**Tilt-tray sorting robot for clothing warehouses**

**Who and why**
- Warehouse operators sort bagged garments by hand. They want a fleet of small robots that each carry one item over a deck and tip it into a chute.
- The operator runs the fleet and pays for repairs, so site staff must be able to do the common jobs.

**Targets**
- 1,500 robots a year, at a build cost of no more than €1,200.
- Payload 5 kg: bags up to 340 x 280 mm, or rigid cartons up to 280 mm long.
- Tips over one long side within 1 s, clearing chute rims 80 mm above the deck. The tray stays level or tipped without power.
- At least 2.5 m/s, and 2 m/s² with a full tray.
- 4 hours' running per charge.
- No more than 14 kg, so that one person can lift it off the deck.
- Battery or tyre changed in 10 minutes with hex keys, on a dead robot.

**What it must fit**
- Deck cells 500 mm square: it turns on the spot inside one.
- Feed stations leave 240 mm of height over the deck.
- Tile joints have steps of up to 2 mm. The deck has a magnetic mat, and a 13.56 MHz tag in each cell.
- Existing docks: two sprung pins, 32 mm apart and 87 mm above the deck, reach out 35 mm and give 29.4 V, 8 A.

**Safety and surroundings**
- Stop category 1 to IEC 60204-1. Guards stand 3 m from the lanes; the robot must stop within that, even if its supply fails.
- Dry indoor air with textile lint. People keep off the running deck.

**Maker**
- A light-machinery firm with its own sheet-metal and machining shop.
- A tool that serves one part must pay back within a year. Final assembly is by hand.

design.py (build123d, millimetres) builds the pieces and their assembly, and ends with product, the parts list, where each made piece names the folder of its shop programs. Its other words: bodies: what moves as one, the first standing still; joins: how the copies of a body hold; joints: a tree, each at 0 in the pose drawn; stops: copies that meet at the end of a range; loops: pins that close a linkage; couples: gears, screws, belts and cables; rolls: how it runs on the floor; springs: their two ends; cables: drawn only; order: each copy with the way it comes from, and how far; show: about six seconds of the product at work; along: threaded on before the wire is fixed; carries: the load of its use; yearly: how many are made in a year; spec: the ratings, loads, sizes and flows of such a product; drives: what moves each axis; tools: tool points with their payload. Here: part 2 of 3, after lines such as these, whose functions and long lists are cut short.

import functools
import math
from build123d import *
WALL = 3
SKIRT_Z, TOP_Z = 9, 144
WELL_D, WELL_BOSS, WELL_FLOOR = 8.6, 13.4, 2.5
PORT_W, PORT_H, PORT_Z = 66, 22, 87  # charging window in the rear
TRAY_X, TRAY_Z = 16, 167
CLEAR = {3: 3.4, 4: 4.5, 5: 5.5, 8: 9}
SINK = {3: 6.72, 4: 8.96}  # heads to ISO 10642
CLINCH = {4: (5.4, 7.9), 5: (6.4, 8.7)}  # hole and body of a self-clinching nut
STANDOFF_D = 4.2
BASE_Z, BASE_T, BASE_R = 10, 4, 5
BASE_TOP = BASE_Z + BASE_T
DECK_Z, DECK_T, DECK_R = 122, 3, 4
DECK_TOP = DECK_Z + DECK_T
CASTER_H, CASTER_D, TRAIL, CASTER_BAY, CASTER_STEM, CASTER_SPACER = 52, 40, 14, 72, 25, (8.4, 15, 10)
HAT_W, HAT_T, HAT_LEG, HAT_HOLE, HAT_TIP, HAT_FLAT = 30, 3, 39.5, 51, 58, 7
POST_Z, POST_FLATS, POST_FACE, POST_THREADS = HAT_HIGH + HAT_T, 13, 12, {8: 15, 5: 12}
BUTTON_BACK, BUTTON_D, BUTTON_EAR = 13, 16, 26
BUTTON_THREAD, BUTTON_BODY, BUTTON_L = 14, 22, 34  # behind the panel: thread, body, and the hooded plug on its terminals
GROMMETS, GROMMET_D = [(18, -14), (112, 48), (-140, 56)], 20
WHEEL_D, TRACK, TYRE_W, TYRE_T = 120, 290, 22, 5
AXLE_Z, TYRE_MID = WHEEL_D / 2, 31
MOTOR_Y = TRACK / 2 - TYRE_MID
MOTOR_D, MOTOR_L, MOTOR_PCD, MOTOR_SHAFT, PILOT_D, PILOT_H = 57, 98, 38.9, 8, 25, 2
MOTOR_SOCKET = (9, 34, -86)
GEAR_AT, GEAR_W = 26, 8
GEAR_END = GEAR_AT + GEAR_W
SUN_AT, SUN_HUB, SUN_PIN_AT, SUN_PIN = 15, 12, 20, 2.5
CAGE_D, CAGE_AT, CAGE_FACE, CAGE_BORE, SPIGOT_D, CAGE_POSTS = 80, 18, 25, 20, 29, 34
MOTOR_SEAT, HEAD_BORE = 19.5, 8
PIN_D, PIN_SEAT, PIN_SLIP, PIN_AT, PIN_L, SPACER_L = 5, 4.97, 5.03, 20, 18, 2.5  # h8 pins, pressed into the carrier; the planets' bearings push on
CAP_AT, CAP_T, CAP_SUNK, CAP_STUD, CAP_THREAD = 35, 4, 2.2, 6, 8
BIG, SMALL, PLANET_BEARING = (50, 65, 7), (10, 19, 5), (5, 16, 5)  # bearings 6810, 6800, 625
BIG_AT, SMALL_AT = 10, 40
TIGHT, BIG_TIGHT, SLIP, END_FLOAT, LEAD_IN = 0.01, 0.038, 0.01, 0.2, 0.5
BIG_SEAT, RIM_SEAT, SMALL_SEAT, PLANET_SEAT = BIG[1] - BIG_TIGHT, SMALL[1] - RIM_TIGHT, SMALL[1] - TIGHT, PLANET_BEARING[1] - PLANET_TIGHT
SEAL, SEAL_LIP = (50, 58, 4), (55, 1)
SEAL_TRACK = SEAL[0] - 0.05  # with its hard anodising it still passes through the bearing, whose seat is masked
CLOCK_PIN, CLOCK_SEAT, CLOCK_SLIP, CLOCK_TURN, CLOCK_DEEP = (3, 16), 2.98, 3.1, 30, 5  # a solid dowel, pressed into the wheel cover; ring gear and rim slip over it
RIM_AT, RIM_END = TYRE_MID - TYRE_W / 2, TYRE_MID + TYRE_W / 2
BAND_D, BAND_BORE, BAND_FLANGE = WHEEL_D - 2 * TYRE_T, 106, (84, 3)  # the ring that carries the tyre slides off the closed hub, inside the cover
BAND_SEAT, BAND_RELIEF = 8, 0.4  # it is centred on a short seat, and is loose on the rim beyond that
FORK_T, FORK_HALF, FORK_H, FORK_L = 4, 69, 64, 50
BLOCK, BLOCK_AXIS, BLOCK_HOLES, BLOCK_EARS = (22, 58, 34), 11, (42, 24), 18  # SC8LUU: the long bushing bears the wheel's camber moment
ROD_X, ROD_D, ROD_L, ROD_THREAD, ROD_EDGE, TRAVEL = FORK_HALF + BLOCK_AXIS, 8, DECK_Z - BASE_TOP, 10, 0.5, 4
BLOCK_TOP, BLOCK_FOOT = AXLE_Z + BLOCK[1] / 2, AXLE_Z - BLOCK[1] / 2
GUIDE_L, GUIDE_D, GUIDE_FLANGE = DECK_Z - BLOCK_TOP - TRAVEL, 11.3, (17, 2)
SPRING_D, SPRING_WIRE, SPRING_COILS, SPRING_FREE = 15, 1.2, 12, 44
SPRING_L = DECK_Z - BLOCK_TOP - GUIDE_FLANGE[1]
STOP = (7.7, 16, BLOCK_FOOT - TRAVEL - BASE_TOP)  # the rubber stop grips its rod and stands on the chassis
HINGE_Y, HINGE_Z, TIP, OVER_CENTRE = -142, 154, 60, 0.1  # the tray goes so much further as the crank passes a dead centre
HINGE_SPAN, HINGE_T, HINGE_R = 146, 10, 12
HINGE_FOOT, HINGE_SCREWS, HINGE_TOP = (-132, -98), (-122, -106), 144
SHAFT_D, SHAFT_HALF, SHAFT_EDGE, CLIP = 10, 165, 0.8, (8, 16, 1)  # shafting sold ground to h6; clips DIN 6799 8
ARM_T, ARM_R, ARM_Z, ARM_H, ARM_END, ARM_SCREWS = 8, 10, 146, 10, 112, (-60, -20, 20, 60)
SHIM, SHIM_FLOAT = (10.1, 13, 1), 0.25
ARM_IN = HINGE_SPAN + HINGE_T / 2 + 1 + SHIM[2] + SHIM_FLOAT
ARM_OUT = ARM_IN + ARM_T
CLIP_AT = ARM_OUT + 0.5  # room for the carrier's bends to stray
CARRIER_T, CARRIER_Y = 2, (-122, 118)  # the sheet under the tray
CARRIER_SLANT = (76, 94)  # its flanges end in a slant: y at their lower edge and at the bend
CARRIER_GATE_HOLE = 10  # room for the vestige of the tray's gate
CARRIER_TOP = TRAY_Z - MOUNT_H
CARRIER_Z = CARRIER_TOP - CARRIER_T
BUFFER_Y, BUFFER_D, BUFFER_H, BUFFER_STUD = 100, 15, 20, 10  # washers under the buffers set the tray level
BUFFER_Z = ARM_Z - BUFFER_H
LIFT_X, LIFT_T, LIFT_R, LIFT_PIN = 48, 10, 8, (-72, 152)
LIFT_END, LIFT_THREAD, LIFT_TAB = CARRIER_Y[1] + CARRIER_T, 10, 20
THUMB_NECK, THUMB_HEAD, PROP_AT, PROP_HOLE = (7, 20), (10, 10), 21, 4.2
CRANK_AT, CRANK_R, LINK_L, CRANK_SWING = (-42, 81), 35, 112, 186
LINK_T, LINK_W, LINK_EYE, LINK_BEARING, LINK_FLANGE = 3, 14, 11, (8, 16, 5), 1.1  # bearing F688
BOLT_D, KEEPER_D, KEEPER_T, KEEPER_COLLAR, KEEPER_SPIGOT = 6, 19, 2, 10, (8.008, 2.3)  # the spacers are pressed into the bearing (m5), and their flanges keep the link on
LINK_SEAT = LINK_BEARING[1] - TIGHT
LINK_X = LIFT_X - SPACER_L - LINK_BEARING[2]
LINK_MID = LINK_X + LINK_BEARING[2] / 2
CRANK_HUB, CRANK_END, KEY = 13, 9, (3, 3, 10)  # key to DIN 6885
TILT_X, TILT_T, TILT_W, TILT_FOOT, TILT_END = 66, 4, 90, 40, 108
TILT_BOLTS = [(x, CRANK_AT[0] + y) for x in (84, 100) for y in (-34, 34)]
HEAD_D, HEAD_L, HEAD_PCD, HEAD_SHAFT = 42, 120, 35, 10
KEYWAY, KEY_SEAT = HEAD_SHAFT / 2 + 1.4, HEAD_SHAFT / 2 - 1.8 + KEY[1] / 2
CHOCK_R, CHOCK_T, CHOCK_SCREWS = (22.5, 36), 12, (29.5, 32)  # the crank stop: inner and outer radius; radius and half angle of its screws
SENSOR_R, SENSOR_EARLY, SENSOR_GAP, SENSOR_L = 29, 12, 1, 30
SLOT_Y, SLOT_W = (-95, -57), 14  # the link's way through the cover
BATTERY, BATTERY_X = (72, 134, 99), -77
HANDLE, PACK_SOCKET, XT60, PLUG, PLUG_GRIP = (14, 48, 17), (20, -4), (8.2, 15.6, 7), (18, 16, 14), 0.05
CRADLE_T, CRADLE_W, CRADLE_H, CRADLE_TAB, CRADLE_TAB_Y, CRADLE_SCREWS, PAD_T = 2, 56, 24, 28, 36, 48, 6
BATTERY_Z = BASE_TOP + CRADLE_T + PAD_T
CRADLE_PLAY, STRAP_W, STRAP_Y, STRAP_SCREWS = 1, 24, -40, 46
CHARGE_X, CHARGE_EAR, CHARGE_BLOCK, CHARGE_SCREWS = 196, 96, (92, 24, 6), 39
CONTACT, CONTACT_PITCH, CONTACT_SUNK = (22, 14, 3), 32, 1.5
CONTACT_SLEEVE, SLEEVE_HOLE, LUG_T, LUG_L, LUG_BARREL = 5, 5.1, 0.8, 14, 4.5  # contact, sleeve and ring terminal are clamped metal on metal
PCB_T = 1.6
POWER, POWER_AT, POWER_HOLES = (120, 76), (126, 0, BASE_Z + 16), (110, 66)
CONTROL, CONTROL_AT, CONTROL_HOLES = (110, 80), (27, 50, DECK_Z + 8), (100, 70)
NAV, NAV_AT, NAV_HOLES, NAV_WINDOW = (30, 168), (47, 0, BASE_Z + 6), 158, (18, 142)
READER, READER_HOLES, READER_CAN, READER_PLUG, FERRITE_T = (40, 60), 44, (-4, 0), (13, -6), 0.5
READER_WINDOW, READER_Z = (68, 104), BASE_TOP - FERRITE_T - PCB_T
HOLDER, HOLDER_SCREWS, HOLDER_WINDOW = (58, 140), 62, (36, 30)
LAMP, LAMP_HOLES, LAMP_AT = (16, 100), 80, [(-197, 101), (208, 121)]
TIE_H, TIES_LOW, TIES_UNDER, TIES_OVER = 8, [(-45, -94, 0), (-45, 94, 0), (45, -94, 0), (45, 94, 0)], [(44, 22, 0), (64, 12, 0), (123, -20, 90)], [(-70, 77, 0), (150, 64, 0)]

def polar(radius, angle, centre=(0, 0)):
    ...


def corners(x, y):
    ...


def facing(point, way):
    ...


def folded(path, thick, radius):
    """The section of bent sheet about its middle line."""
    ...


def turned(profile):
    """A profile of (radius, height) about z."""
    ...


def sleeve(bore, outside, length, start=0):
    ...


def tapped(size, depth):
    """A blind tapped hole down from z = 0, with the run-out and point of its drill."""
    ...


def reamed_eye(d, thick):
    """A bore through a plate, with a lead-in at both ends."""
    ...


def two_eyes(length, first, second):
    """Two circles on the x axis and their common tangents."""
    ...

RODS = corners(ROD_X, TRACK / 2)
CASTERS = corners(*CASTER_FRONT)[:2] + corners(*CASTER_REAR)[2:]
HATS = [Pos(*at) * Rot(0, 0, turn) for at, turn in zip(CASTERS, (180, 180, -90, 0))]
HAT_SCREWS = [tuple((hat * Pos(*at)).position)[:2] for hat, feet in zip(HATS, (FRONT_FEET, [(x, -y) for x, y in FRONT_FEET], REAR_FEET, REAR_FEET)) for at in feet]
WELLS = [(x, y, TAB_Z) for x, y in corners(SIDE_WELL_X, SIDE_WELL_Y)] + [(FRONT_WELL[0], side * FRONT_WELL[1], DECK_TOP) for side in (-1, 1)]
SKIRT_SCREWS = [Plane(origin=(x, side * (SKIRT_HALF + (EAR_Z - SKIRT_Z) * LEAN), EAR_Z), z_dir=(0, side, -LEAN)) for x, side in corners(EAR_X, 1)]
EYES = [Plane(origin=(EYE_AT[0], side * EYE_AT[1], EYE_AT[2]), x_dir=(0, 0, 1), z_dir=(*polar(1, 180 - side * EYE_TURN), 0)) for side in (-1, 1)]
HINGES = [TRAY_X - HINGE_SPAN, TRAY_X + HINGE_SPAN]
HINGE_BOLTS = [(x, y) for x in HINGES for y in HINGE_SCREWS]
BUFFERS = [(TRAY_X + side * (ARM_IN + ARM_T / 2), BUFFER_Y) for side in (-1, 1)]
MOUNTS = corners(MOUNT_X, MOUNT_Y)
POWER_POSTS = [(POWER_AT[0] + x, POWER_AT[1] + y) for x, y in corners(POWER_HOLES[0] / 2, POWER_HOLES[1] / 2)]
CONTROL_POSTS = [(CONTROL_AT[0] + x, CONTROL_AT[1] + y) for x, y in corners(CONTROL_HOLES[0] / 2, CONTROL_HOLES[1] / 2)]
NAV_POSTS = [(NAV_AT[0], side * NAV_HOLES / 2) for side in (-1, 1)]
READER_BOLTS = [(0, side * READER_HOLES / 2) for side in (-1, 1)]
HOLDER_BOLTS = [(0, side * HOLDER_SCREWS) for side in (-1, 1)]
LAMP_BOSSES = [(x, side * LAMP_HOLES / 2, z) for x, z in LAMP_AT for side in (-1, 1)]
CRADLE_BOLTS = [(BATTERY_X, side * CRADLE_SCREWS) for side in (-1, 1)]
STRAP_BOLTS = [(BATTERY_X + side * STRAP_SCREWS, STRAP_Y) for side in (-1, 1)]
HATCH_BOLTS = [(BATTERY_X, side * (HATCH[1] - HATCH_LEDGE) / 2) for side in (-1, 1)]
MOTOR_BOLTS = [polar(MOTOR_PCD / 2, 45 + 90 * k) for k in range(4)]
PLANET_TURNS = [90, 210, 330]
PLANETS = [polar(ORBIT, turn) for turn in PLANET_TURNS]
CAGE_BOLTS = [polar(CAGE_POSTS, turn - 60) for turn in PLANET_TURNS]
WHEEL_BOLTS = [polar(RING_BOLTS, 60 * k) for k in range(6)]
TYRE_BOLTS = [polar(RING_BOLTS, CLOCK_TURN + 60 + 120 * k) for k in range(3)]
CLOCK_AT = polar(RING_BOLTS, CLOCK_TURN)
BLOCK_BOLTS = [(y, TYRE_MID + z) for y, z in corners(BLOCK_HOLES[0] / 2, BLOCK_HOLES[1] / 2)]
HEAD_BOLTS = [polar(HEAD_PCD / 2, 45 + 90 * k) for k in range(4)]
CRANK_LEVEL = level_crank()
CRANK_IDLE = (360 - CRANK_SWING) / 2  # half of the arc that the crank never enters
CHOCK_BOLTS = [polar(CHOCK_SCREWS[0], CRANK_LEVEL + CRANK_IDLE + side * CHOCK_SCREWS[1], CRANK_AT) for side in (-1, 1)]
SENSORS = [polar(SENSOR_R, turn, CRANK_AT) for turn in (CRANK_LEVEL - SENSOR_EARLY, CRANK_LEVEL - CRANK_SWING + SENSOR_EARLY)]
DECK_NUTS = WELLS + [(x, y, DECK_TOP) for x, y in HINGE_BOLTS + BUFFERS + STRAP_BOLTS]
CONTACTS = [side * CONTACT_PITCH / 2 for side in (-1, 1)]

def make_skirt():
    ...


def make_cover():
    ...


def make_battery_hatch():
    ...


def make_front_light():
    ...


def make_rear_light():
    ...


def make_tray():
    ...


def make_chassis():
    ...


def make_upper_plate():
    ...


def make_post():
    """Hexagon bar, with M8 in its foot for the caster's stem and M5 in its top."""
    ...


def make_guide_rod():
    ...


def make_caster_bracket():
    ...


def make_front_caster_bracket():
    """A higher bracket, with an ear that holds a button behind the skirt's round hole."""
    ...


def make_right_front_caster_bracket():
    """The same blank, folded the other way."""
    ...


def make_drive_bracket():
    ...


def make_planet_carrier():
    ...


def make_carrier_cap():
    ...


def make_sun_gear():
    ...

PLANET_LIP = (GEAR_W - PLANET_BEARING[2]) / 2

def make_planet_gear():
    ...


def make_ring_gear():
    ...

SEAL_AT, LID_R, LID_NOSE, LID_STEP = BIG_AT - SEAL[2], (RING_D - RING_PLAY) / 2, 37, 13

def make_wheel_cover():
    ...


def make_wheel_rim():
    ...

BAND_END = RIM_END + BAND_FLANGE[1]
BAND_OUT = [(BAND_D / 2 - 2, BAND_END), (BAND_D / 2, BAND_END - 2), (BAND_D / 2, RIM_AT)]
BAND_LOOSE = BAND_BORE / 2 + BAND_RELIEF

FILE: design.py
BAND_IN = [(BAND_LOOSE + LEAD_IN, RIM_AT), (BAND_LOOSE, RIM_AT + LEAD_IN), (BAND_LOOSE, RIM_END - BAND_SEAT - 1), (BAND_BORE / 2, RIM_END - BAND_SEAT),
           (BAND_BORE / 2, RIM_END), (BAND_FLANGE[0] / 2, RIM_END), (BAND_FLANGE[0] / 2, BAND_END)]


def make_tyre_ring():
    blank = turned(BAND_OUT + BAND_IN)
    with BuildPart() as part:
        add(blank)
        with Locations(*[(x, y, BAND_END) for x, y in TYRE_BOLTS]):
            Hole(CLEAR[4] / 2, BAND_FLANGE[1])
    return part.part


TYRE_EDGE = 3


def make_tyre():
    with BuildPart() as part:
        with BuildSketch(Plane.XY.offset(RIM_AT)):
            Circle(WHEEL_D / 2)
        extrude(amount=TYRE_W)
        fillet(part.edges().filter_by(GeomType.CIRCLE), TYRE_EDGE)
        with Locations((0, 0, RIM_END)):
            Hole(BAND_D / 2)
    return part.part


GUIDE_DRAFT = 0.45
GUIDE_OUT = [(GUIDE_D / 2 - 0.5, GUIDE_L), (GUIDE_D / 2, GUIDE_L - 0.5), (GUIDE_D / 2 + GUIDE_DRAFT, GUIDE_FLANGE[1]), (GUIDE_FLANGE[0] / 2 - 0.05, GUIDE_FLANGE[1]), (GUIDE_FLANGE[0] / 2, 0)]
GUIDE_IN = [(ROD_D / 2 + 0.2 + GUIDE_DRAFT, 0), (ROD_D / 2 + 0.2, GUIDE_L)]


def make_spring_guide():
    return turned(GUIDE_OUT + GUIDE_IN)


def make_spring():
    return sleeve(SPRING_D - 2 * SPRING_WIRE, SPRING_D, SPRING_L)


# ---------------------------------------------------------------- tilt
def make_tilt_bracket():
    web, top = TILT_X - TILT_T / 2, DECK_Z - TILT_T / 2
    section = Plane.XZ.offset(-CRANK_AT[0]) * folded([(web, TILT_FOOT), (web, top), (TILT_END, top)], TILT_T, BASE_R)
    with BuildPart() as part:
        extrude(section, amount=TILT_W / 2, both=True)
        with Locations(*[(x, y, DECK_Z) for x, y in TILT_BOLTS]):
            Hole(CLINCH[5][0] / 2, TILT_T)
        with Locations(Plane.YZ.offset(TILT_X)):
            with Locations(CRANK_AT):
                Hole(PILOT_D / 2, TILT_T)
            with Locations(*SENSORS):  # M8 x 1
                Hole(4, TILT_T)
            with Locations(*CHOCK_BOLTS):
                Hole(CLINCH[5][0] / 2, TILT_T)
        with Locations(*[facing((TILT_X - TILT_T, CRANK_AT[0] + y, CRANK_AT[1] + z), (-1, 0, 0)) for y, z in HEAD_BOLTS]):
            Hole(CLEAR[4] / 2, TILT_T)
    return part.part


def make_crank():
    shape = two_eyes(CRANK_R, CRANK_HUB, CRANK_END)
    with BuildPart() as part:
        extrude(shape, amount=LIFT_T, dir=(0, 0, 1))
        with Locations((0, 0, LIFT_T)):
            Hole(HEAD_SHAFT / 2)
            with Locations((CRANK_R, 0)):
                Hole(2.5)
        with BuildSketch():  # keyway to DIN 6885
            Rectangle(KEYWAY, KEY[0], align=(Align.MIN, Align.CENTER))
        extrude(amount=LIFT_T, mode=Mode.SUBTRACT)
        with Locations(facing((0, 0, LIFT_T / 2), (-1, 0, 0))):
            Cylinder(2, CRANK_HUB + 1, align=(Align.CENTER, Align.CENTER, Align.MIN), mode=Mode.SUBTRACT)
    return part.part


def make_crank_stop():
    """A piece of ring about the crank's axis, whose ends lie flat on the crank's flanks."""
    crank = two_eyes(CRANK_R, CRANK_HUB, CRANK_END)
    with BuildPart() as part:
        with BuildSketch():
            Circle(CHOCK_R[1])
            Circle(CHOCK_R[0], mode=Mode.SUBTRACT)
            split(bisect_by=Plane.YZ)
            with Locations(Rot(0, 0, -CRANK_IDLE), Rot(0, 0, CRANK_IDLE)):
                add(crank, mode=Mode.SUBTRACT)
            with Locations(*[polar(CHOCK_SCREWS[0], side * CHOCK_SCREWS[1]) for side in (-1, 1)]):
                Circle(CLEAR[5] / 2, mode=Mode.SUBTRACT)
        extrude(amount=CHOCK_T)
    return part.part


def make_link():
    seat = reamed_eye(LINK_SEAT, 2 * LINK_T)
    with BuildPart() as part:
        with BuildSketch() as sketch:
            with Locations((0, 0), (LINK_L, 0)):
                Circle(LINK_EYE)
            Rectangle(LINK_L, LINK_W, align=(Align.MIN, Align.CENTER))
            fillet(sketch.vertices().filter_by(lambda v: abs(abs(v.Y) - LINK_W / 2) < 0.01), 8)
        extrude(amount=LINK_T)
        with Locations((0, 0), (LINK_L, 0)):
            add(seat, mode=Mode.SUBTRACT)
    return part.part


# The spigot points to -z from the face of the bearing.
KEEPER_OUT = [(KEEPER_SPIGOT[0] / 2 - 0.3, -KEEPER_SPIGOT[1]), (KEEPER_SPIGOT[0] / 2, 0.3 - KEEPER_SPIGOT[1]), (KEEPER_SPIGOT[0] / 2, 0), (KEEPER_COLLAR / 2, 0),
              (KEEPER_COLLAR / 2, SPACER_L - KEEPER_T), (KEEPER_D / 2, SPACER_L - KEEPER_T), (KEEPER_D / 2, SPACER_L)]


def make_link_spacer():
    return turned([(BOLT_D / 2, -KEEPER_SPIGOT[1]), *KEEPER_OUT, (BOLT_D / 2, SPACER_L)])


# Hinge block and arms lie flat: their x is the robot's y, their y its height, and their origin is on the hinge line.
HINGE_HOLES = [y - HINGE_Y for y in HINGE_SCREWS]


def make_hinge_block():
    seat = reamed_eye(SMALL_SEAT, HINGE_T)
    near, far, foot, top = HINGE_FOOT[0] - HINGE_Y, HINGE_FOOT[1] - HINGE_Y, DECK_TOP - HINGE_Z, HINGE_TOP - HINGE_Z
    with BuildPart() as part:
        with BuildSketch() as sketch:
            with BuildLine():
                ThreePointArc((HINGE_R, 0), (0, HINGE_R), (0, -HINGE_R))
                Polyline((0, -HINGE_R), (near, -HINGE_R - near / 2), (near, foot), (far, foot), (far, top), (HINGE_R, top), (HINGE_R, 0))
            make_face()
            fillet(sketch.vertices().filter_by(lambda v: (round(v.X), round(v.Y)) in ((near, -HINGE_R - near / 2), (HINGE_R, top))), 4)
        extrude(amount=HINGE_T)
        add(seat, mode=Mode.SUBTRACT)
        with Locations(*[facing((x, top, HINGE_T / 2), (0, 1, 0)) for x in HINGE_HOLES]):
            Hole(CLEAR[4] / 2, top - foot)
    return part.part


ARM_LOW, ARM_MID = ARM_Z - HINGE_Z, ARM_Z + ARM_H / 2
ARM_HOLES = [(y - HINGE_Y, ARM_MID - HINGE_Z) for y in ARM_SCREWS]
LIFT_HOLE = (LIFT_PIN[0] - HINGE_Y, LIFT_PIN[1] - HINGE_Z)


def make_side_arm():
    """A bar with an eye on the hinge shaft, and an M4 set screw in the eye."""
    eye = reamed_eye(SHAFT_D, ARM_T)
    with BuildPart() as part:
        with BuildSketch() as sketch:
            Circle(ARM_R)
            with Locations((0, ARM_LOW)):
                Rectangle(ARM_END - HINGE_Y, ARM_H, align=(Align.MIN, Align.MIN))
            fillet(sketch.vertices().filter_by(lambda v: v.X > 1 and v.Y < ARM_LOW + ARM_H + 0.01 and abs(v.Y) > 0.01), 3)
        extrude(amount=ARM_T)
        add(eye, mode=Mode.SUBTRACT)
        with Locations(facing((0, 0, ARM_T / 2), (-1, 0, 0))):
            Cylinder(2, ARM_R + 1, align=(Align.CENTER, Align.CENTER, Align.MIN), mode=Mode.SUBTRACT)
        with Locations(*[(x, y, ARM_T) for x, y in ARM_HOLES]):
            Hole(2)
    return part.part


def make_lift_arm():
    """Its eye is flush with its underside, 2 clear of the cover, and slides along the hinge shaft into line with the link."""
    eye, hole, end, top = reamed_eye(SHAFT_D, LIFT_T), tapped(4, LIFT_THREAD), LIFT_END - HINGE_Y, CARRIER_Z - HINGE_Z
    with BuildPart() as part:
        with BuildSketch() as sketch:
            Circle(LIFT_R)
            with Locations((0, ARM_LOW)):
                Rectangle(end, top - ARM_LOW, align=(Align.MIN, Align.MIN))
            fillet(sketch.vertices().filter_by(lambda v: abs(v.Y - top) < 0.01), 3)
        extrude(amount=LIFT_T)
        add(eye, mode=Mode.SUBTRACT)
        with Locations((*LIFT_HOLE, LIFT_T)):
            Hole(2.5)
        with Locations(facing((end, ARM_MID - HINGE_Z, LIFT_T / 2), (1, 0, 0))):
            add(hole, mode=Mode.SUBTRACT)
        with Locations(facing((PROP_AT, top, LIFT_T / 2), (0, 1, 0))):
            Hole(PROP_HOLE / 2, top - ARM_LOW)
    return part.part


GROOVE_W = CLIP[2] + 0.05


def make_hinge_shaft():
    with BuildPart() as part:
        Cylinder(SHAFT_D / 2, 2 * SHAFT_HALF)
        chamfer(part.edges().filter_by(GeomType.CIRCLE), SHAFT_EDGE)
        with BuildSketch(Plane.XZ):
            with Locations(*[(SHAFT_D / 2, side * (CLIP_AT + GROOVE_W / 2)) for side in (-1, 1)]):
                Rectangle(SHAFT_D - CLIP[0], GROOVE_W)
        revolve(axis=Axis.Z, mode=Mode.SUBTRACT)
    return part.part


LIFT_MID = LIFT_X + LIFT_T / 2


def make_tray_carrier():
    leg, top, end = ARM_OUT + CARRIER_T / 2, CARRIER_Z + CARRIER_T / 2, LIFT_END + CARRIER_T / 2
    section = Plane.XZ.offset(-sum(CARRIER_Y) / 2) * folded([(-leg, ARM_Z), (-leg, top), (leg, top), (leg, ARM_Z)], CARRIER_T, CARRIER_T)
    tab = Plane.YZ.offset(LIFT_MID - TRAY_X) * folded([(CARRIER_Y[1] - 2, top), (end, top), (end, ARM_Z)], CARRIER_T, CARRIER_T)
    with BuildPart() as part:
        extrude(section, amount=(CARRIER_Y[1] - CARRIER_Y[0]) / 2, both=True)
        extrude(tab, amount=LIFT_TAB / 2, both=True)
        with BuildSketch(Plane.XY.offset(CARRIER_Z)):
            with Locations((-48, 0)):
                RectangleRounded(76, 180, 12)
            with Locations((72, 0)):
                RectangleRounded(32, 180, 12)
            with Locations((LINK_MID - TRAY_X, LIFT_PIN[0])):
                RectangleRounded(SLOT_W, 34, 3)
            Circle(CARRIER_GATE_HOLE / 2)
        extrude(amount=CARRIER_T, mode=Mode.SUBTRACT)
        with BuildSketch(Plane.YZ.offset(ARM_IN), Plane.YZ.offset(-ARM_OUT - CARRIER_T)):
            low, high = CARRIER_SLANT
            Polygon((low, ARM_Z), (CARRIER_Y[1], ARM_Z), (CARRIER_Y[1], CARRIER_TOP), (high, CARRIER_TOP), (high, CARRIER_Z - CARRIER_T), align=None)
        extrude(amount=ARM_T + CARRIER_T, mode=Mode.SUBTRACT)
        with Locations((0, 0, CARRIER_TOP)), Locations(*MOUNTS):
            Hole(CLEAR[4] / 2, CARRIER_T)
        with Locations(Plane.YZ), Locations(*[(y, ARM_MID) for y in ARM_SCREWS]):
            Cylinder(CLEAR[4] / 2, 4 * ARM_OUT, mode=Mode.SUBTRACT)
        with Locations(facing((LIFT_MID - TRAY_X, LIFT_END + CARRIER_T, ARM_MID), RIGHT)):
            Hole(CLEAR[4] / 2, CARRIER_T)
    return part.part


# ---------------------------------------------------------------- supply
def make_battery_cradle():
    floor, (side, end) = CRADLE_T / 2, (size / 2 + CRADLE_PLAY + CRADLE_T / 2 for size in BATTERY[:2])
    ends = Plane.YZ * folded([(-end, CRADLE_H), (-end, floor), (end, floor), (end, CRADLE_H)], CRADLE_T, CRADLE_T)
    sides = folded([(-side, CRADLE_H), (-side, floor), (side, floor), (side, CRADLE_H)], CRADLE_T, CRADLE_T)
    with BuildPart() as part:
        extrude(ends, amount=CRADLE_W / 2, both=True)
        for y in (-CRADLE_TAB_Y, CRADLE_TAB_Y):
            extrude(Plane.XZ.offset(y) * sides, amount=CRADLE_TAB / 2, both=True)
        with Locations(*[(0, y, CRADLE_T) for _, y in CRADLE_BOLTS]):
            Hole(CLEAR[4] / 2)
    return part.part


def make_battery_strap():
    with BuildPart() as part:
        with BuildSketch():
            RectangleRounded(2 * STRAP_SCREWS + 14, STRAP_W, 6)
            with Locations(*[(x - BATTERY_X, 0) for x, _ in STRAP_BOLTS]):
                Circle(CLEAR[4] / 2, mode=Mode.SUBTRACT)
        extrude(amount=DECK_T)
    return part.part


def make_battery_pad():
    with BuildPart() as part:
        with BuildSketch():
            RectangleRounded(CRADLE_W - 2, STRAP_W - 2, 3)
        extrude(amount=PAD_T)
    return part.part


def make_battery_bed():
    with BuildPart() as part:
        with BuildSketch():
            RectangleRounded(CRADLE_W - 2, BATTERY[1] - 8, 3)
            with Locations(*[(0, y) for _, y in CRADLE_BOLTS]):
                Circle(6, mode=Mode.SUBTRACT)
        extrude(amount=PAD_T)
    return part.part


POCKET = (CONTACT[0] + 0.4, CONTACT[1] + 0.4, 2.5)


def make_contact_block():
    with BuildPart() as part:
        with BuildSketch():
            RectangleRounded(*CHARGE_BLOCK[:2], 3)
        extrude(amount=CHARGE_BLOCK[2])
        with BuildSketch(Plane.XY.offset(CHARGE_BLOCK[2])):
            with Locations(*[(x, 0) for x in CONTACTS]):
                RectangleRounded(*POCKET)
        extrude(amount=-CONTACT_SUNK, mode=Mode.SUBTRACT)
        for size, places in ((SLEEVE_HOLE, CONTACTS), (CLEAR[3], (-CHARGE_SCREWS, CHARGE_SCREWS))):
            with Locations(*[(x, 0, CHARGE_BLOCK[2]) for x in places]):
                Hole(size / 2)
    return part.part


def make_contact():
    with BuildPart() as part:
        with BuildSketch():
            RectangleRounded(*CONTACT[:2], 3)
        extrude(amount=CONTACT[2])
        with Locations((0, 0, CONTACT[2])):
            CounterSinkHole(CLEAR[3] / 2, SINK[3] / 2, counter_sink_angle=90)
    return part.part


def make_tag_reader_holder():
    """It bridges the chassis' window, with two heat-set inserts for the reader and a way for its can and plug."""
    with BuildPart() as part:
        with BuildSketch():
            RectangleRounded(*HOLDER, 6)
            RectangleRounded(*HOLDER_WINDOW, 3, mode=Mode.SUBTRACT)
        extrude(amount=WALL)
        for size, places in ((CLEAR[4], HOLDER_BOLTS), (4, READER_BOLTS)):
            with Locations(*upright(places, WALL)):
                Hole(size / 2)
    return part.part


def bare_board(size, holes):
    with BuildPart() as part:
        with BuildSketch():
            Rectangle(*size)
            with Locations(*holes):
                Circle(1.6, mode=Mode.SUBTRACT)
        extrude(amount=PCB_T)
    return part.part


BOARD_HOLES = {"power": corners(POWER_HOLES[0] / 2, POWER_HOLES[1] / 2), "control": corners(CONTROL_HOLES[0] / 2, CONTROL_HOLES[1] / 2),
               "nav": [(0, -NAV_HOLES / 2), (0, NAV_HOLES / 2)], "lamp": [(0, -LAMP_HOLES / 2), (0, LAMP_HOLES / 2)]}


def make_power_board():
    return bare_board(POWER, BOARD_HOLES["power"])


def make_control_board():
    return bare_board(CONTROL, BOARD_HOLES["control"])


def make_navigation_board():
    return bare_board(NAV, BOARD_HOLES["nav"])


def make_lamp_board():
    return bare_board(LAMP, BOARD_HOLES["lamp"])


# ---------------------------------------------------------------- bought parts, to their catalogue sizes
@functools.cache
def screw(kind, size, length):
    """The origin is on the face that bears (the top of a countersunk head or set screw); the shank points to -z."""
    r = size / 2
    head, key, deep = {"cap": ([(r, 0), ({3: 2.75, 4: 3.5}.get(size, r), 0), ({3: 2.75, 4: 3.5}.get(size, r), 0.9 * size), (0.8 * size, size)], 0.8, 0.55),
                       "button": ([(r, 0), (0.95 * size, 0), (0.95 * size, 0.08 * size), (0.8 * size, 0.3 * size), (0.4 * size, 0.55 * size)], 0.62, 0.33),
                       "sunk": ([(r, -0.62 * size), (1.12 * size, 0)], 0.62, 0.4),
                       "set": ([(r, 0)], 0.5, 0.45),
                       "tapping": ([(r, 0), (0.95 * size, 0), (0.95 * size, 0.45 * size), (0.6 * size, 0.83 * size)], 0.5, 0.4)}[kind]
    tip = [(0.1 * size, -length), (r, 0.8 * size - length)] if kind == "tapping" else [(0.39 * size, -length), (r, 0.12 * size - length)]
    blank = turned([(0, -length), *tip, *head, (0, head[-1][1])])
    with BuildPart() as part:
        add(blank)
        with BuildSketch(Plane.XY.offset(head[-1][1])):
            RegularPolygon(key * size / 2, 6, major_radius=False)
        extrude(amount=-deep * size, mode=Mode.SUBTRACT)
    return part.part


def nut(size, flats, high, collar=0.0):
    with BuildPart() as part:
        with BuildSketch():
            RegularPolygon(flats / 2, 6, major_radius=False)
        extrude(amount=high)
        if collar:
            with BuildSketch(Plane.XY.offset(high)):
                Circle(0.47 * flats)
            extrude(amount=collar)
        Hole(size / 2)
    return part.part


def clinch_nut(size):
    hole, body = CLINCH[size]
    return turned([(size / 2, -0.9), (hole / 2, -0.9), (hole / 2, 0), (body / 2, 0), (body / 2, 2), (size / 2, 2)])


def dowel(d, length):
    return turned([(0, 0), (0.4 * d, 0), (d / 2, 0.1 * d), (d / 2, length - 0.1 * d), (0.4 * d, length), (0, length)])


def bearing(bore, outside, width, flange=0):
    """Inner and outer ring. A flanged bearing has its row of balls as a bead, and a flange of that thickness stands 1 proud."""
    split, r, mid = (bore + 0.32 * (outside - bore)) / 2, outside / 2, width / 2
    balls = lambda at: [(at, mid - 1), (at + 1, mid - 0.4), (at + 1, mid + 0.4), (at, mid + 1)] if flange else []
    top = [(r, width - flange), (r + 1, width - flange), (r + 1, width)] if flange else [(r, width - 0.3), (r - 0.3, width)]
    inner = [(bore / 2 + 0.3, 0), (split, 0), *balls(split), (split, width), (bore / 2 + 0.3, width), (bore / 2, width - 0.3), (bore / 2, 0.3)]
    return turned(inner), turned([(split + 0.3, 0), (r - 0.3, 0), (r, 0.3), *top, (split + 0.3, width), *balls(split + 0.3)[::-1]])


def make_shaft_seal():
    return turned([(SEAL_TRACK / 2, 2.4), (SEAL[0] / 2 + 1.5, 0), (SEAL[1] / 2, 0), (SEAL[1] / 2, SEAL[2]), (SEAL[1] / 2 - 1.2, SEAL[2]), (SEAL[1] / 2 - 1.2, 1.4), (SEAL[0] / 2 + 1.8, 1.4), (SEAL_TRACK / 2, 3.2)])


def make_wheel_motor():
    """57 mm servo; its encoder and driver lie under the finned cap."""
    case = turned([(MOTOR_SHAFT / 2 + 0.05, PILOT_H), (PILOT_D / 2, PILOT_H), (PILOT_D / 2, 0), (MOTOR_D / 2, 0), (MOTOR_D / 2, -72), (30, -72), (30, -MOTOR_L), (0, -MOTOR_L), (0, -60.5), (MOTOR_SHAFT / 2 + 0.05, -60.5)])
    with BuildPart() as part:
        add(case)
        with Locations((0, 0, -MOTOR_L)), GridLocations(7, 0, 7, 1):
            Box(3.5, 70, 8, mode=Mode.SUBTRACT)
        with Locations(*[(side * MOTOR_SOCKET[0], MOTOR_SOCKET[1] - 5, MOTOR_SOCKET[2]) for side in (-1, 1)]):
            Box(12, 10, 10)
        with Locations(*MOTOR_BOLTS):
            Hole(2, 8)
    return part.part


def make_wheel_rotor():
    with BuildPart() as part:
        with BuildSketch(Plane.XY.offset(-60)):
            Circle(MOTOR_SHAFT / 2)
        extrude(amount=60 + GEAR_END - 1)
        with Locations(Plane.YZ), Locations((0, SUN_PIN_AT)):
            Cylinder(SUN_PIN / 2, 2 * MOTOR_SHAFT, mode=Mode.SUBTRACT)
    return part.part


HEAD_OUT = TILT_X - LIFT_X + 1


def make_tilt_motor():
    """Planetary head, 42 mm servo and driver in one; the output points to +z, the sockets to +x."""
    r = HEAD_D / 2
    case = turned([(HEAD_SHAFT / 2 + 0.05, PILOT_H), (PILOT_D / 2, PILOT_H), (PILOT_D / 2, 0), (r, 0), (r, -48), (r - 1, -48), (r - 1, -52), (r, -52), (r, -HEAD_L), (0, -HEAD_L), (0, -25.5), (HEAD_SHAFT / 2 + 0.05, -25.5)])
    with BuildPart() as part:
        add(case)
        with Locations((r, 0, 10 - HEAD_L), (r, 0, 26 - HEAD_L)):
            Box(8, 10, 10)
        with Locations(*HEAD_BOLTS):
            Hole(2, 8)
    return part.part


KEY_AT = TILT_X - LIFT_X - LIFT_T / 2


def make_tilt_output():
    with BuildPart() as part:
        with BuildSketch(Plane.XY.offset(-25)):
            Circle(HEAD_SHAFT / 2)
        extrude(amount=25 + HEAD_OUT)
        with Locations((KEY_SEAT, 0, KEY_AT)):
            Box(KEY[1], KEY[0], KEY[2], mode=Mode.SUBTRACT)
    return part.part


def make_bushing_block():
    """SC8LUU: the foot is at x = 0, the rod runs along y."""
    with BuildPart() as part:
        Box(BLOCK_EARS, BLOCK[1], BLOCK[2], align=(Align.MIN, Align.CENTER, Align.CENTER))
        Box(BLOCK[0], BLOCK[1], 17, align=(Align.MIN, Align.CENTER, Align.CENTER))
        with Locations(Plane.XZ), Locations((BLOCK_AXIS, 0)):
            Cylinder(ROD_D / 2 + 0.02, BLOCK[1], mode=Mode.SUBTRACT)
        with Locations(Plane.YZ), Locations(*corners(BLOCK_HOLES[0] / 2, BLOCK_HOLES[1] / 2)):
            Cylinder(CLEAR[3] / 2, 2 * BLOCK[0], mode=Mode.SUBTRACT)
    return part.part


def make_cap_spacer():
    """A hexagon spacer with an M4 stud below and an M4 thread above."""
    with BuildPart() as part:
        with BuildSketch():
            RegularPolygon(3.5, 6, major_radius=False)
        extrude(amount=CAP_AT - CAGE_FACE)
        Cylinder(2, CAP_STUD, align=(Align.CENTER, Align.CENTER, Align.MAX))
        with Locations((0, 0, CAP_AT - CAGE_FACE)):
            Hole(2, CAP_THREAD)
    return part.part


CASTER_AXLE = (TRAIL, 0, CASTER_D / 2 - CASTER_H)


def make_caster_stem():
    return turned([(0, CASTER_STEM), (3.2, CASTER_STEM), (4, CASTER_STEM - 0.8), (4, 0), (15, 0), (15, -5), (5, -5), (5, -8.1), (8, -8.1), (8, -10), (0, -10)])


def make_caster_fork():
    with BuildPart() as part:
        with BuildSketch(Plane.XY.offset(-8)):
            Circle(17)
            Circle(5.05, mode=Mode.SUBTRACT)
        extrude(amount=2.95)
        for y in (-11, 9):
            with BuildSketch(Plane.XZ.offset(y)):
                Polygon((-12, -8), (12, -8), (TRAIL + 6, CASTER_AXLE[2]), (TRAIL + 3, CASTER_AXLE[2] - 5), (TRAIL - 4, CASTER_AXLE[2] - 5), align=None)
            extrude(amount=2)
        with Locations(facing(CASTER_AXLE, (0, 1, 0))):
            Cylinder(2.5, 24)
    return part.part


def make_caster_wheel():
    return turned([(2.55, -8.9), (6, -8.9), (6, -8), (CASTER_D / 2 - 3, -8), (CASTER_D / 2, -5), (CASTER_D / 2, 5), (CASTER_D / 2 - 3, 8), (6, 8), (6, 8.9), (2.55, 8.9)])

def make_shoulder_bolt():
    shoulder_l = LINK_BEARING[2] + 2 * SPACER_L
    blank = turned([(0, -9.5), (2.5, -9.5), (2.5, 0), (BOLT_D / 2, 0), (BOLT_D / 2, shoulder_l), (5, shoulder_l), (5, shoulder_l + 4.5), (0, shoulder_l + 4.5)])
    with BuildPart() as part:
        add(blank)
        with BuildSketch(Plane.XY.offset(shoulder_l + 4.5)):
            RegularPolygon(1.5, 6, major_radius=False)
        extrude(amount=-2.5, mode=Mode.SUBTRACT)
    return part.part


def make_thumb_screw():
    (neck, reach), (head, high) = THUMB_NECK, THUMB_HEAD
    top = reach + high
    blank = turned([(0, -LIFT_THREAD), (1.55, -LIFT_THREAD), (2, 0.5 - LIFT_THREAD), (2, 0), (neck / 2, 0), (neck / 2, reach), (head / 2, reach), (head / 2, top - 0.5), (head / 2 - 0.5, top), (0, top)])
    with BuildPart() as part:
        add(blank)
        with BuildSketch(Plane.XY.offset(top)):
            RegularPolygon(1.5, 6, major_radius=False)
        extrude(amount=-2.5, mode=Mode.SUBTRACT)
    return part.part


def make_clip():
    blank = sleeve(*CLIP)
    with BuildPart() as part:
        add(blank)
        with BuildSketch():
            Polygon((0, -3.2), (CLIP[1], -4.5), (CLIP[1], 4.5), (0, 3.2), align=None)
        extrude(amount=CLIP[2], mode=Mode.SUBTRACT)
    return part.part


def make_buffer():
    return turned([(0, -BUFFER_STUD), (2, -BUFFER_STUD), (2, 0), (BUFFER_D / 2, 0), (BUFFER_D / 2, BUFFER_H - 1), (BUFFER_D / 2 - 1, BUFFER_H), (0, BUFFER_H)])


def make_grommet():
    r = GROMMET_D / 2
    return turned([(r - 1.2, -3), (r - 0.4, -3), (r + 0.5, 0), (r, 0), (r, DECK_T), (r + 2, DECK_T), (r + 2, DECK_T + 1.5), (r - 1.2, DECK_T + 1.5)])


def make_ring_terminal():
    """It lies under z = 0, and its barrel points to -y."""
    with BuildPart() as part:
        with BuildSketch():
            Circle(3.5)
            Rectangle(3, LUG_L / 2, align=(Align.CENTER, Align.MAX))
            Circle(1.6, mode=Mode.SUBTRACT)
        extrude(amount=-LUG_T)
        with BuildSketch(Plane.XZ.offset(LUG_L)):
            with Locations((0, -LUG_BARREL / 2 - 0.1)):
                Circle(LUG_BARREL / 2)
        extrude(amount=-8)
    return part.part


def make_cable_clip():
    """The cable runs along x."""
    with BuildPart() as part:
        Box(13, 13, 2, align=(Align.CENTER, Align.CENTER, Align.MIN))
        with BuildSketch(Plane.YZ):
            Rectangle(4, TIE_H, align=(Align.CENTER, Align.MIN))
            with Locations((0, TIE_H)):
                Circle(4)
                Circle(2.8, mode=Mode.SUBTRACT)
        extrude(amount=2.5, both=True)
    return part.part


def make_button():
    r = BUTTON_D / 2
    return turned([(0, -BUTTON_L), (r - 0.5, -BUTTON_L), (r - 0.5, -BUTTON_BODY), (r, -BUTTON_BODY), (r, 0), (10, 0), (10, 7), (9, 8), (7.2, 8), (7.2, 3), (0, 3)])


def make_button_cap():
    return turned([(0, 3), (7.2, 3), (7.2, 9), (6, 10), (0, 10)])


def make_sensor():
    return turned([(0, 0), (3.5, 0), (4, 0.5), (4, SENSOR_L - 3), (2.5, SENSOR_L - 3), (2.5, SENSOR_L), (0, SENSOR_L)])


def make_battery():
    """A pull handle and an XT60 socket lie in its top."""
    with BuildPart() as part:
        with BuildSketch():
            RectangleRounded(*BATTERY[:2], 5)
        extrude(amount=BATTERY[2])
        with BuildSketch(Plane.YZ), Locations((0, BATTERY[2])):
            RectangleRounded(HANDLE[1], 2 * HANDLE[2], 8)
            RectangleRounded(HANDLE[1] - 4, 2 * HANDLE[2] - 4, 6, mode=Mode.SUBTRACT)
        extrude(amount=HANDLE[0] / 2, both=True)
        with Locations((*PACK_SOCKET, BATTERY[2])):
            Box(*XT60, align=(Align.CENTER, Align.CENTER, Align.MAX), mode=Mode.SUBTRACT)
    return part.part


def make_battery_plug():
    with BuildPart() as part:
        Box(*PLUG, align=(Align.CENTER, Align.CENTER, Align.MIN))
        fillet(part.edges().filter_by(Axis.Z), 2)
        Box(XT60[0] + PLUG_GRIP, *XT60[1:], align=(Align.CENTER, Align.CENTER, Align.MAX))
    return part.part


def make_tag_reader():
    """A board with its loop antenna round the underside; on top lie a ferrite sheet behind the loop, a screening can and a socket."""
    board = bare_board(READER, READER_BOLTS)
    with BuildPart() as part:
        add(board)
        with BuildSketch(Plane.XY.offset(PCB_T)):
            Rectangle(READER[0] - 1, READER[1] - 1)
            with Locations(*READER_BOLTS):
                Circle(1.6, mode=Mode.SUBTRACT)
        extrude(amount=FERRITE_T)
        for at, size in ((READER_CAN, (22, 26, 2.5)), (READER_PLUG, (4.5, 10, 6))):
            with Locations((*at, PCB_T)):
                Box(*size, align=(Align.CENTER, Align.CENTER, Align.MIN))
    return part.part


# ---------------------------------------------------------------- places of the moving groups
SIDES = {"left": -1, "right": 1}
DRIVES = [Rot(0, 0, 90 - 90 * side) * Plane(origin=(0, MOTOR_Y, AXLE_Z), x_dir=(-1, 0, 0), z_dir=(0, 1, 0)).location for side in SIDES.values()]
CRANK_PIN = polar(CRANK_R, CRANK_LEVEL, CRANK_AT)
LINK_TURN = math.degrees(math.atan2(LIFT_PIN[1] - CRANK_PIN[1], LIFT_PIN[0] - CRANK_PIN[0]))
LINK_PINS = [CRANK_PIN, LIFT_PIN]
HINGE = (HINGE_Y, HINGE_Z)
UP, DOWN, FORE, AFT, LEFT, RIGHT = (0, 0, 1), (0, 0, -1), (-1, 0, 0), (1, 0, 0), (0, -1, 0), (0, 1, 0)


def across(x, at, turn=0):
    """A flat piece stood across the robot: its z runs along +x."""
    return Plane.YZ.offset(x).location * Pos(*at) * Rot(0, 0, turn)


def on_drives(places, z=0):
    return [drive * Pos(0, 0, z) * (place if isinstance(place, Location) else Pos(*place)) for drive in DRIVES for place in places]


def upright(places, z, way=UP):
    return [facing((place[0], place[1], z), way) for place in places]


def fitted(places, piece):
    return [place * piece for place in places]


AXLE = [(0, 0)]
PLANET_PLACES = [Pos(*at) * Rot(0, 0, turn + 180) for at, turn in zip(PLANETS, PLANET_TURNS)]
BLOCK_PLACES = [Rot(0, 0, turn) * Pos(FORK_HALF, 0, TYRE_MID) for turn in (0, 180)]
CRANK_PLACE = across(LIFT_X, CRANK_AT, CRANK_LEVEL)
HEAD_PLACE = Plane(origin=(TILT_X, *CRANK_AT), x_dir=RIGHT, z_dir=FORE).location
OUTPUT_PLACE = HEAD_PLACE * Rot(0, 0, -CRANK_LEVEL)
ARM_X = [TRAY_X - ARM_OUT, TRAY_X + ARM_IN]
HINGE_BEARINGS = [facing((x + side * (HINGE_T / 2 + 1 - SMALL[2]), *HINGE), (side, 0, 0)) for x, side in zip(HINGES, (-1, 1))]
KEEPERS = [facing((x, *at), way) for at in LINK_PINS for x, way in ((LINK_X + LINK_BEARING[2], AFT), (LINK_X, FORE))]
PLUG_AT = (BATTERY_X + PACK_SOCKET[0], PACK_SOCKET[1], BATTERY_Z + BATTERY[2])
CHARGE_PLACE = across(CHARGE_X, (0, PORT_Z))
CONTACT_FACE = CHARGE_BLOCK[2] - CONTACT_SUNK + CONTACT[2]
LAMP_PLACES = [Pos(x, 0, z) * Rot(0, 0, 180 * k) * Rot(0, 180, 0) for k, (x, z) in enumerate(LAMP_AT)]  # each board's +x points at its strip
TIES = [Pos(x, y, z) * Rot(0, 0, turn) * Rot(roll, 0, 0) for places, z, roll in ((TIES_LOW, BASE_TOP, 0), (TIES_UNDER, DECK_Z, 180), (TIES_OVER, DECK_TOP, 0)) for x, y, turn in places]

if __name__ == "__main__":
    big, small, planet, link = bearing(*BIG), bearing(*SMALL), bearing(*PLANET_BEARING), bearing(*LINK_BEARING, flange=LINK_FLANGE)
    flanged = bearing(*SMALL, flange=1)
    assembly = Compound(children=[
        Location() * make_chassis(),  # Chassis-1
        Location() * make_skirt(),  # Skirt-1
        Location() * make_cover(),  # Cover-1
        Location() * make_front_light(),  # Front light strip-1
        Location() * make_rear_light(),  # Rear light strip-1
        Pos(TRAY_X, 0, TRAY_Z) * make_tray(),  # Tray-1
        *fitted([plane.location for plane in SKIRT_SCREWS], screw("button", 4, 8)),  # Skirt screw
        *fitted([Pos(x, y, z + WELL_FLOOR) for x, y, z in WELLS], screw("button", 4, 8)),  # Cover screw
        *fitted(upright(HATCH_BOLTS, TOP_Z - WALL), sleeve(3, 4, WALL, -WALL)),  # Hatch insert
        Pos(BATTERY_X, 0, TOP_Z - WALL) * make_battery_hatch(),  # Battery hatch-1
        *fitted(upright(HATCH_BOLTS, TOP_Z), screw("button", 3, 6)),  # Hatch screw
        Location() * make_upper_plate(),  # Upper plate-1
        *fitted([facing((x, y, z - DECK_T), DOWN) for x, y, z in DECK_NUTS], clinch_nut(4)),  # Upper plate nut
        *fitted(upright(CASTERS, POST_Z), make_post()),  # Post
        *fitted(upright(CASTERS, DECK_TOP), screw("button", 5, 12)),  # Post top screw
        *fitted(upright(GROMMETS, DECK_Z), make_grommet()),  # Grommet
        *fitted(TIES, make_cable_clip()),  # Cable clip
        HATS[0] * make_front_caster_bracket(),  # Front caster bracket-1
        HATS[1] * make_right_front_caster_bracket(),  # Right front caster bracket-1
        *fitted(HATS[2:], make_caster_bracket()),  # Caster bracket
        *fitted(upright(HAT_SCREWS, BASE_TOP + HAT_T), clinch_nut(4)),  # Caster bracket nut
        *fitted(upright(HAT_SCREWS, BASE_Z, DOWN), screw("sunk", 4, 10)),  # Caster bracket screw
        *fitted([Pos(*at, CASTER_H) for at in CASTERS], make_caster_stem()),  # Caster stem
        *fitted([Pos(*at, CASTER_H) for at in CASTERS], make_caster_fork()),  # Caster fork
        *fitted([Pos(*at, CASTER_H) * facing(CASTER_AXLE, RIGHT) for at in CASTERS], make_caster_wheel()),  # Caster wheel
        *fitted(upright(CASTERS[:2], CASTER_H) + upright(CASTERS[2:], CASTER_H + HAT_T), sleeve(*CASTER_SPACER)),  # Caster spacer
        *fitted(upright(RODS, BASE_TOP), make_guide_rod()),  # Guide rod
        *fitted(upright(RODS, BASE_Z, DOWN), screw("button", 4, 10)),  # Rod foot screw
        *fitted(upright(RODS, DECK_TOP), screw("button", 4, 10)),  # Rod top screw
        *fitted(upright(RODS, BASE_TOP), sleeve(*STOP)),  # Stop washer
        *fitted(upright(RODS, BLOCK_TOP), make_spring_guide()),  # Spring guide
        *fitted(upright(RODS, BLOCK_TOP + GUIDE_FLANGE[1]), make_spring()),  # Spring
        *fitted(DRIVES, make_drive_bracket()),  # Drive bracket
        *fitted(on_drives(BLOCK_PLACES), make_bushing_block()),  # Bushing block
        *fitted(on_drives([facing((side * (FORK_HALF + BLOCK_EARS), y, z), (side, 0, 0)) for side in (1, -1) for y, z in BLOCK_BOLTS]), screw("cap", 3, 22)),  # Block screw
        *fitted(DRIVES, make_wheel_motor()),  # Wheel motor
        *fitted(DRIVES, make_wheel_rotor()),  # Wheel motor shaft
        *fitted(on_drives(MOTOR_BOLTS, MOTOR_SEAT), screw("cap", 4, 25)),  # Motor screw
        *fitted(DRIVES, make_sun_gear()),  # Sun gear
        *fitted(on_drives([facing((-SUN_HUB / 2, 0, SUN_PIN_AT), AFT)]), sleeve(SUN_PIN - 1, SUN_PIN, SUN_HUB)),  # Sun pin
        *fitted(DRIVES, make_planet_carrier()),  # Planet carrier
        *fitted(on_drives(PLANETS, PIN_AT), dowel(PIN_D, PIN_L)),  # Planet pin
        *fitted(on_drives(PLANETS, CAGE_FACE) + on_drives(PLANETS, CAP_AT - SPACER_L), sleeve(PIN_D + 0.1, 8, SPACER_L)),  # Planet spacer
        *fitted(on_drives(PLANET_PLACES, GEAR_AT), make_planet_gear()),  # Planet gear
        *fitted(on_drives(PLANETS, GEAR_AT + PLANET_LIP), planet[0]),  # Planet bearing inner
        *fitted(on_drives(PLANETS, GEAR_AT + PLANET_LIP), planet[1]),  # Planet bearing outer
        *fitted(on_drives(CAGE_BOLTS, CAGE_FACE), make_cap_spacer()),  # Cap spacer
        *fitted(DRIVES, make_carrier_cap()),  # Carrier cap
        *fitted(on_drives(CAGE_BOLTS, CAP_AT + CAP_T - CAP_SUNK), screw("button", 4, 8)),  # Cap screw
        *fitted(on_drives(AXLE, GEAR_AT), make_ring_gear()),  # Ring gear
        *fitted(DRIVES, make_wheel_cover()),  # Wheel cover
        *fitted(on_drives([CLOCK_AT], GEAR_AT - CLOCK_DEEP), dowel(*CLOCK_PIN)),  # Wheel pin
        *fitted(on_drives(AXLE, SEAL_AT), make_shaft_seal()),  # Wheel seal
        *fitted(on_drives(AXLE, BIG_AT), big[0]),  # Inboard bearing inner
        *fitted(on_drives(AXLE, BIG_AT), big[1]),  # Inboard bearing outer
        *fitted(on_drives(AXLE, SMALL_AT), small[0]),  # Outboard bearing inner
        *fitted(on_drives(AXLE, SMALL_AT), small[1]),  # Outboard bearing outer
        *fitted(DRIVES, make_wheel_rim()),  # Wheel rim
        *fitted(DRIVES, make_tyre()),  # Tyre
        *fitted(on_drives(WHEEL_BOLTS, RIM_END), screw("sunk", 3, 22)),  # Wheel screw
        *fitted(DRIVES, make_tyre_ring()),  # Tyre ring
        *fitted(on_drives(TYRE_BOLTS, BAND_END), screw("button", 4, 10)),  # Tyre screw
        Location() * make_tilt_bracket(),  # Tilt bracket-1
        *fitted(upright(TILT_BOLTS, DECK_Z - TILT_T, DOWN), clinch_nut(5)),  # Tilt bracket nut
        *fitted(upright(TILT_BOLTS, DECK_TOP), screw("button", 5, 10)),  # Tilt bracket screw
        HEAD_PLACE * make_tilt_motor(),  # Tilt gearmotor-1
        OUTPUT_PLACE * make_tilt_output(),  # Tilt gearmotor shaft-1
        *fitted([HEAD_PLACE * Pos(*at, TILT_T) for at in HEAD_BOLTS], screw("button", 4, 10)),  # Gearmotor screw
        across(TILT_X - TILT_T - CHOCK_T, CRANK_AT, CRANK_LEVEL + CRANK_IDLE) * make_crank_stop(),  # Crank stop-1
        *fitted([across(TILT_X, at) for at in CHOCK_BOLTS], clinch_nut(5)),  # Crank stop nut
        *fitted([facing((TILT_X - TILT_T - CHOCK_T, *at), FORE) for at in CHOCK_BOLTS], screw("button", 5, 20)),  # Crank stop screw
        OUTPUT_PLACE * Pos(KEY_SEAT, 0, KEY_AT) * Box(KEY[1], KEY[0], KEY[2]),  # Key-1
        CRANK_PLACE * make_crank(),  # Crank-1
        CRANK_PLACE * facing((-HEAD_SHAFT / 2 - 8, 0, LIFT_T / 2), FORE) * screw("set", 4, 8),  # Crank screw-1
        across(LINK_X + LINK_FLANGE, CRANK_PIN, LINK_TURN) * make_link(),  # Link-1
        *fitted([facing((LIFT_X - SPACER_L, *at), FORE) for at in LINK_PINS], link[0]),  # Link bearing inner
        *fitted([facing((LIFT_X - SPACER_L, *at), FORE) for at in LINK_PINS], link[1]),  # Link bearing outer
        *fitted(KEEPERS, make_link_spacer()),  # Link spacer
        *fitted([facing((LIFT_X, *at), FORE) for at in LINK_PINS], make_shoulder_bolt()),  # Shoulder bolt
        *fitted([across(LIFT_X + LIFT_T + SENSOR_GAP, at) for at in SENSORS], make_sensor()),  # End sensor
        *fitted([across(TILT_X, at) for at in SENSORS], nut(8, 13, 4)),  # Sensor nut
        *fitted([across(x - HINGE_T / 2, HINGE) for x in HINGES], make_hinge_block()),  # Hinge block
        *fitted(upright(HINGE_BOLTS, HINGE_TOP), screw("cap", 4, 25)),  # Hinge block screw
        *fitted(HINGE_BEARINGS, flanged[0]),  # Hinge bearing inner
        *fitted(HINGE_BEARINGS, flanged[1]),  # Hinge bearing outer
        *fitted([place * Pos(0, 0, SMALL[2]) for place in HINGE_BEARINGS], sleeve(*SHIM)),  # Hinge shim
        across(TRAY_X, HINGE) * make_hinge_shaft(),  # Hinge shaft-1
        *fitted([across(x, HINGE) for x in (TRAY_X - CLIP_AT - CLIP[2], TRAY_X + CLIP_AT)], make_clip()),  # Shaft clip
        *fitted([across(x, HINGE) for x in ARM_X], make_side_arm()),  # Side arm
        across(LIFT_X, HINGE) * make_lift_arm(),  # Lift arm-1
        *fitted([facing((x + ARM_T / 2, HINGE_Y - ARM_R, HINGE_Z), LEFT) for x in ARM_X], screw("set", 4, 5)),  # Arm set screw
        Pos(TRAY_X, 0, 0) * make_tray_carrier(),  # Tray carrier-1
        *fitted([facing((TRAY_X + side * (ARM_OUT + CARRIER_T), y, ARM_MID), (side, 0, 0)) for side in (-1, 1) for y in ARM_SCREWS], screw("button", 4, 10)),  # Side arm screw
        facing((LIFT_MID, LIFT_END + CARRIER_T, ARM_MID), RIGHT) * make_thumb_screw(),  # Lift arm screw-1
        *fitted(upright([(TRAY_X + x, y) for x, y in MOUNTS], CARRIER_TOP, DOWN), sleeve(4, 5, 6, -6)),  # Tray insert
        *fitted(upright([(TRAY_X + x, y) for x, y in MOUNTS], CARRIER_Z, DOWN), screw("button", 4, 8)),  # Tray screw
        *fitted(upright(BUFFERS, DECK_TOP), sleeve(4.3, 12, BUFFER_Z - DECK_TOP)),  # Buffer washer
        *fitted(upright(BUFFERS, BUFFER_Z), make_buffer()),  # Buffer
        Pos(BATTERY_X, 0, BASE_TOP) * make_battery_cradle(),  # Battery cradle-1
        *fitted(upright(CRADLE_BOLTS, BASE_TOP + CRADLE_T), screw("button", 4, 6)),  # Cradle screw
        Pos(BATTERY_X, 0, BASE_TOP + CRADLE_T) * make_battery_bed(),  # Battery bed-1
        Pos(BATTERY_X, 0, BATTERY_Z) * make_battery(),  # Battery-1
        Pos(PLUG_AT) * make_battery_plug(),  # Battery plug-1
        Pos(BATTERY_X, STRAP_Y, DECK_TOP - PAD_T) * make_battery_pad(),  # Battery pad-1
        Pos(BATTERY_X, STRAP_Y, DECK_TOP) * make_battery_strap(),  # Battery strap-1
        *fitted(upright(STRAP_BOLTS, DECK_TOP + DECK_T), screw("button", 4, 8)),  # Strap screw
        CHARGE_PLACE * make_contact_block(),  # Contact block-1
        *fitted([CHARGE_PLACE * Pos(side * CHARGE_SCREWS, 0, CHARGE_BLOCK[2]) for side in (-1, 1)], screw("button", 3, 10)),  # Contact block screw
        *fitted([CHARGE_PLACE * Pos(x, 0, CONTACT_FACE - CONTACT[2]) for x in CONTACTS], make_contact()),  # Charging contact
        *fitted([CHARGE_PLACE * Pos(x, 0, CONTACT_FACE) for x in CONTACTS], screw("sunk", 3, 14)),  # Contact screw
        *fitted([CHARGE_PLACE * Pos(x, 0) for x in CONTACTS], sleeve(3.2, CONTACT_SLEEVE, CHARGE_BLOCK[2] - CONTACT_SUNK)),  # Contact sleeve
        *fitted([CHARGE_PLACE * Pos(x, 0) for x in CONTACTS], make_ring_terminal()),  # Ring terminal
        *fitted([CHARGE_PLACE * facing((x, 0, -LUG_T), DOWN) for x in CONTACTS], nut(3, 5.5, 2.4, 1.6)),  # Contact nut
        EYES[0].offset(-BUTTON_BACK).location * make_button(),  # Power button-1
        EYES[0].offset(-BUTTON_BACK).location * make_button_cap(),  # Power button cap-1
        EYES[1].offset(-BUTTON_BACK).location * make_button(),  # Stop button-1
        EYES[1].offset(-BUTTON_BACK).location * make_button_cap(),  # Stop button cap-1
        *fitted([eye.offset(-BUTTON_BACK - HAT_T - 3).location for eye in EYES], nut(BUTTON_D, 19, 3)),  # Button nut
        Pos(POWER_AT) * make_power_board(),  # Power board-1
        *fitted(upright(POWER_POSTS, BASE_Z), sleeve(3, STANDOFF_D, POWER_AT[2] - BASE_Z)),  # Power board standoff
        *fitted(upright(POWER_POSTS, POWER_AT[2] + PCB_T), screw("button", 3, 6)),  # Power board screw
        Pos(CONTROL_AT) * make_control_board(),  # Control board-1
        *fitted(upright(CONTROL_POSTS, DECK_Z), sleeve(3, STANDOFF_D, CONTROL_AT[2] - DECK_Z)),  # Control board standoff
        *fitted(upright(CONTROL_POSTS, CONTROL_AT[2] + PCB_T), screw("button", 3, 6)),  # Control board screw
        Pos(NAV_AT) * make_navigation_board(),  # Navigation board-1
        *fitted(upright(NAV_POSTS, BASE_Z), sleeve(3, STANDOFF_D, NAV_AT[2] - BASE_Z)),  # Navigation board standoff
        *fitted(upright(NAV_POSTS, NAV_AT[2] + PCB_T), screw("button", 3, 6)),  # Navigation board screw
        Pos(0, 0, READER_Z) * make_tag_reader(),  # Tag reader-1
        Pos(0, 0, BASE_TOP) * make_tag_reader_holder(),  # Tag reader holder-1
        *fitted(upright(READER_BOLTS, BASE_TOP, DOWN), sleeve(3, 4, WALL, -WALL)),  # Tag reader insert
        *fitted(upright(READER_BOLTS, READER_Z, DOWN), screw("button", 3, 6)),  # Tag reader screw
        *fitted(upright(HOLDER_BOLTS, BASE_TOP + WALL), screw("button", 4, 8)),  # Holder screw
        *fitted(LAMP_PLACES, make_lamp_board()),  # Lamp board
        *fitted([facing((x, y, z - PCB_T), DOWN) for x, y, z in LAMP_BOSSES], screw("tapping", 2.9, 9.5)),  # Lamp board screw
    ])


# ---------------------------------------------------------------- the product
def made(name, material, finish):
    return {name: {"folder": name.lower().replace(" ", "_"), "material": material, "finish": finish}}


def bought(what, *names, **more):
    return {name: {"bought": what, **more} for name in names}


def thread(d, pitch, start, end, male=True, at=(0, 0)):
    return {"male": male, "d": d, "pitch": pitch, "from": [*at, start], "to": [*at, end]}


def each(name, first=1, last=None):
    return [f"{name}-{k}" for k in range(first, (last or first) + 1)]


def share(k, **counts):
    """The copies that belong to group k (from 0), where each group has so many of each piece."""
    return [copy for name, count in counts.items() for copy in each(name.replace("_", " "), k * count + 1, (k + 1) * count)]


def put(copies, way=None, travel=30):
    step = {"put": [copies] if isinstance(copies, str) else copies}
    return {**step, "from": list(way), "travel": travel} if way else step


def group(name, *steps):
    return {"group": name, "steps": list(steps)}


SHEET, BAR, BLACK = "aluminium 5052-H32", "aluminium 6061-T6", "#1e1e20 anodised aluminium"
WHEEL_SERVO = "brushless servo motor 57 mm, 24 V 100 W 3000 rpm 0.32 N m, with 12-bit magnetic encoder and CAN driver (CiA 402, quick stop on a lost heartbeat)"
TILT_SERVO = "brushless servo gearmotor 42 mm, 24 V 63 W, planetary 51:1, output 59 rpm, 15 N m peak and 7.5 N m rated, with encoder and CAN driver"
CASTER = "AGV swivel castor, ball race in the head, 40 mm polyurethane wheel on two ball bearings, 25 kg at 3.5 m/s, stem M8x25"
pieces = {
    **made("Skirt", "ABS", "#2b2d2c plastic"), **made("Cover", "ABS", "#ece8e8 plastic"), **made("Tray", "ABS", "#d2cdcf plastic"),
    **made("Front light strip", "PC", "#c9d6dc plastic"), **made("Rear light strip", "PC", "#c9d6dc plastic"),
    **made("Chassis", SHEET, "aluminium"), **made("Upper plate", SHEET, "aluminium"), **made("Caster bracket", SHEET, "aluminium"),
    **made("Post", BAR, "aluminium"), **made("Guide rod", "hardened shaft steel", "steel"),
    **made("Spring", "spring steel", "steel"), **made("Spring guide", "acetal (POM)", "white plastic"),
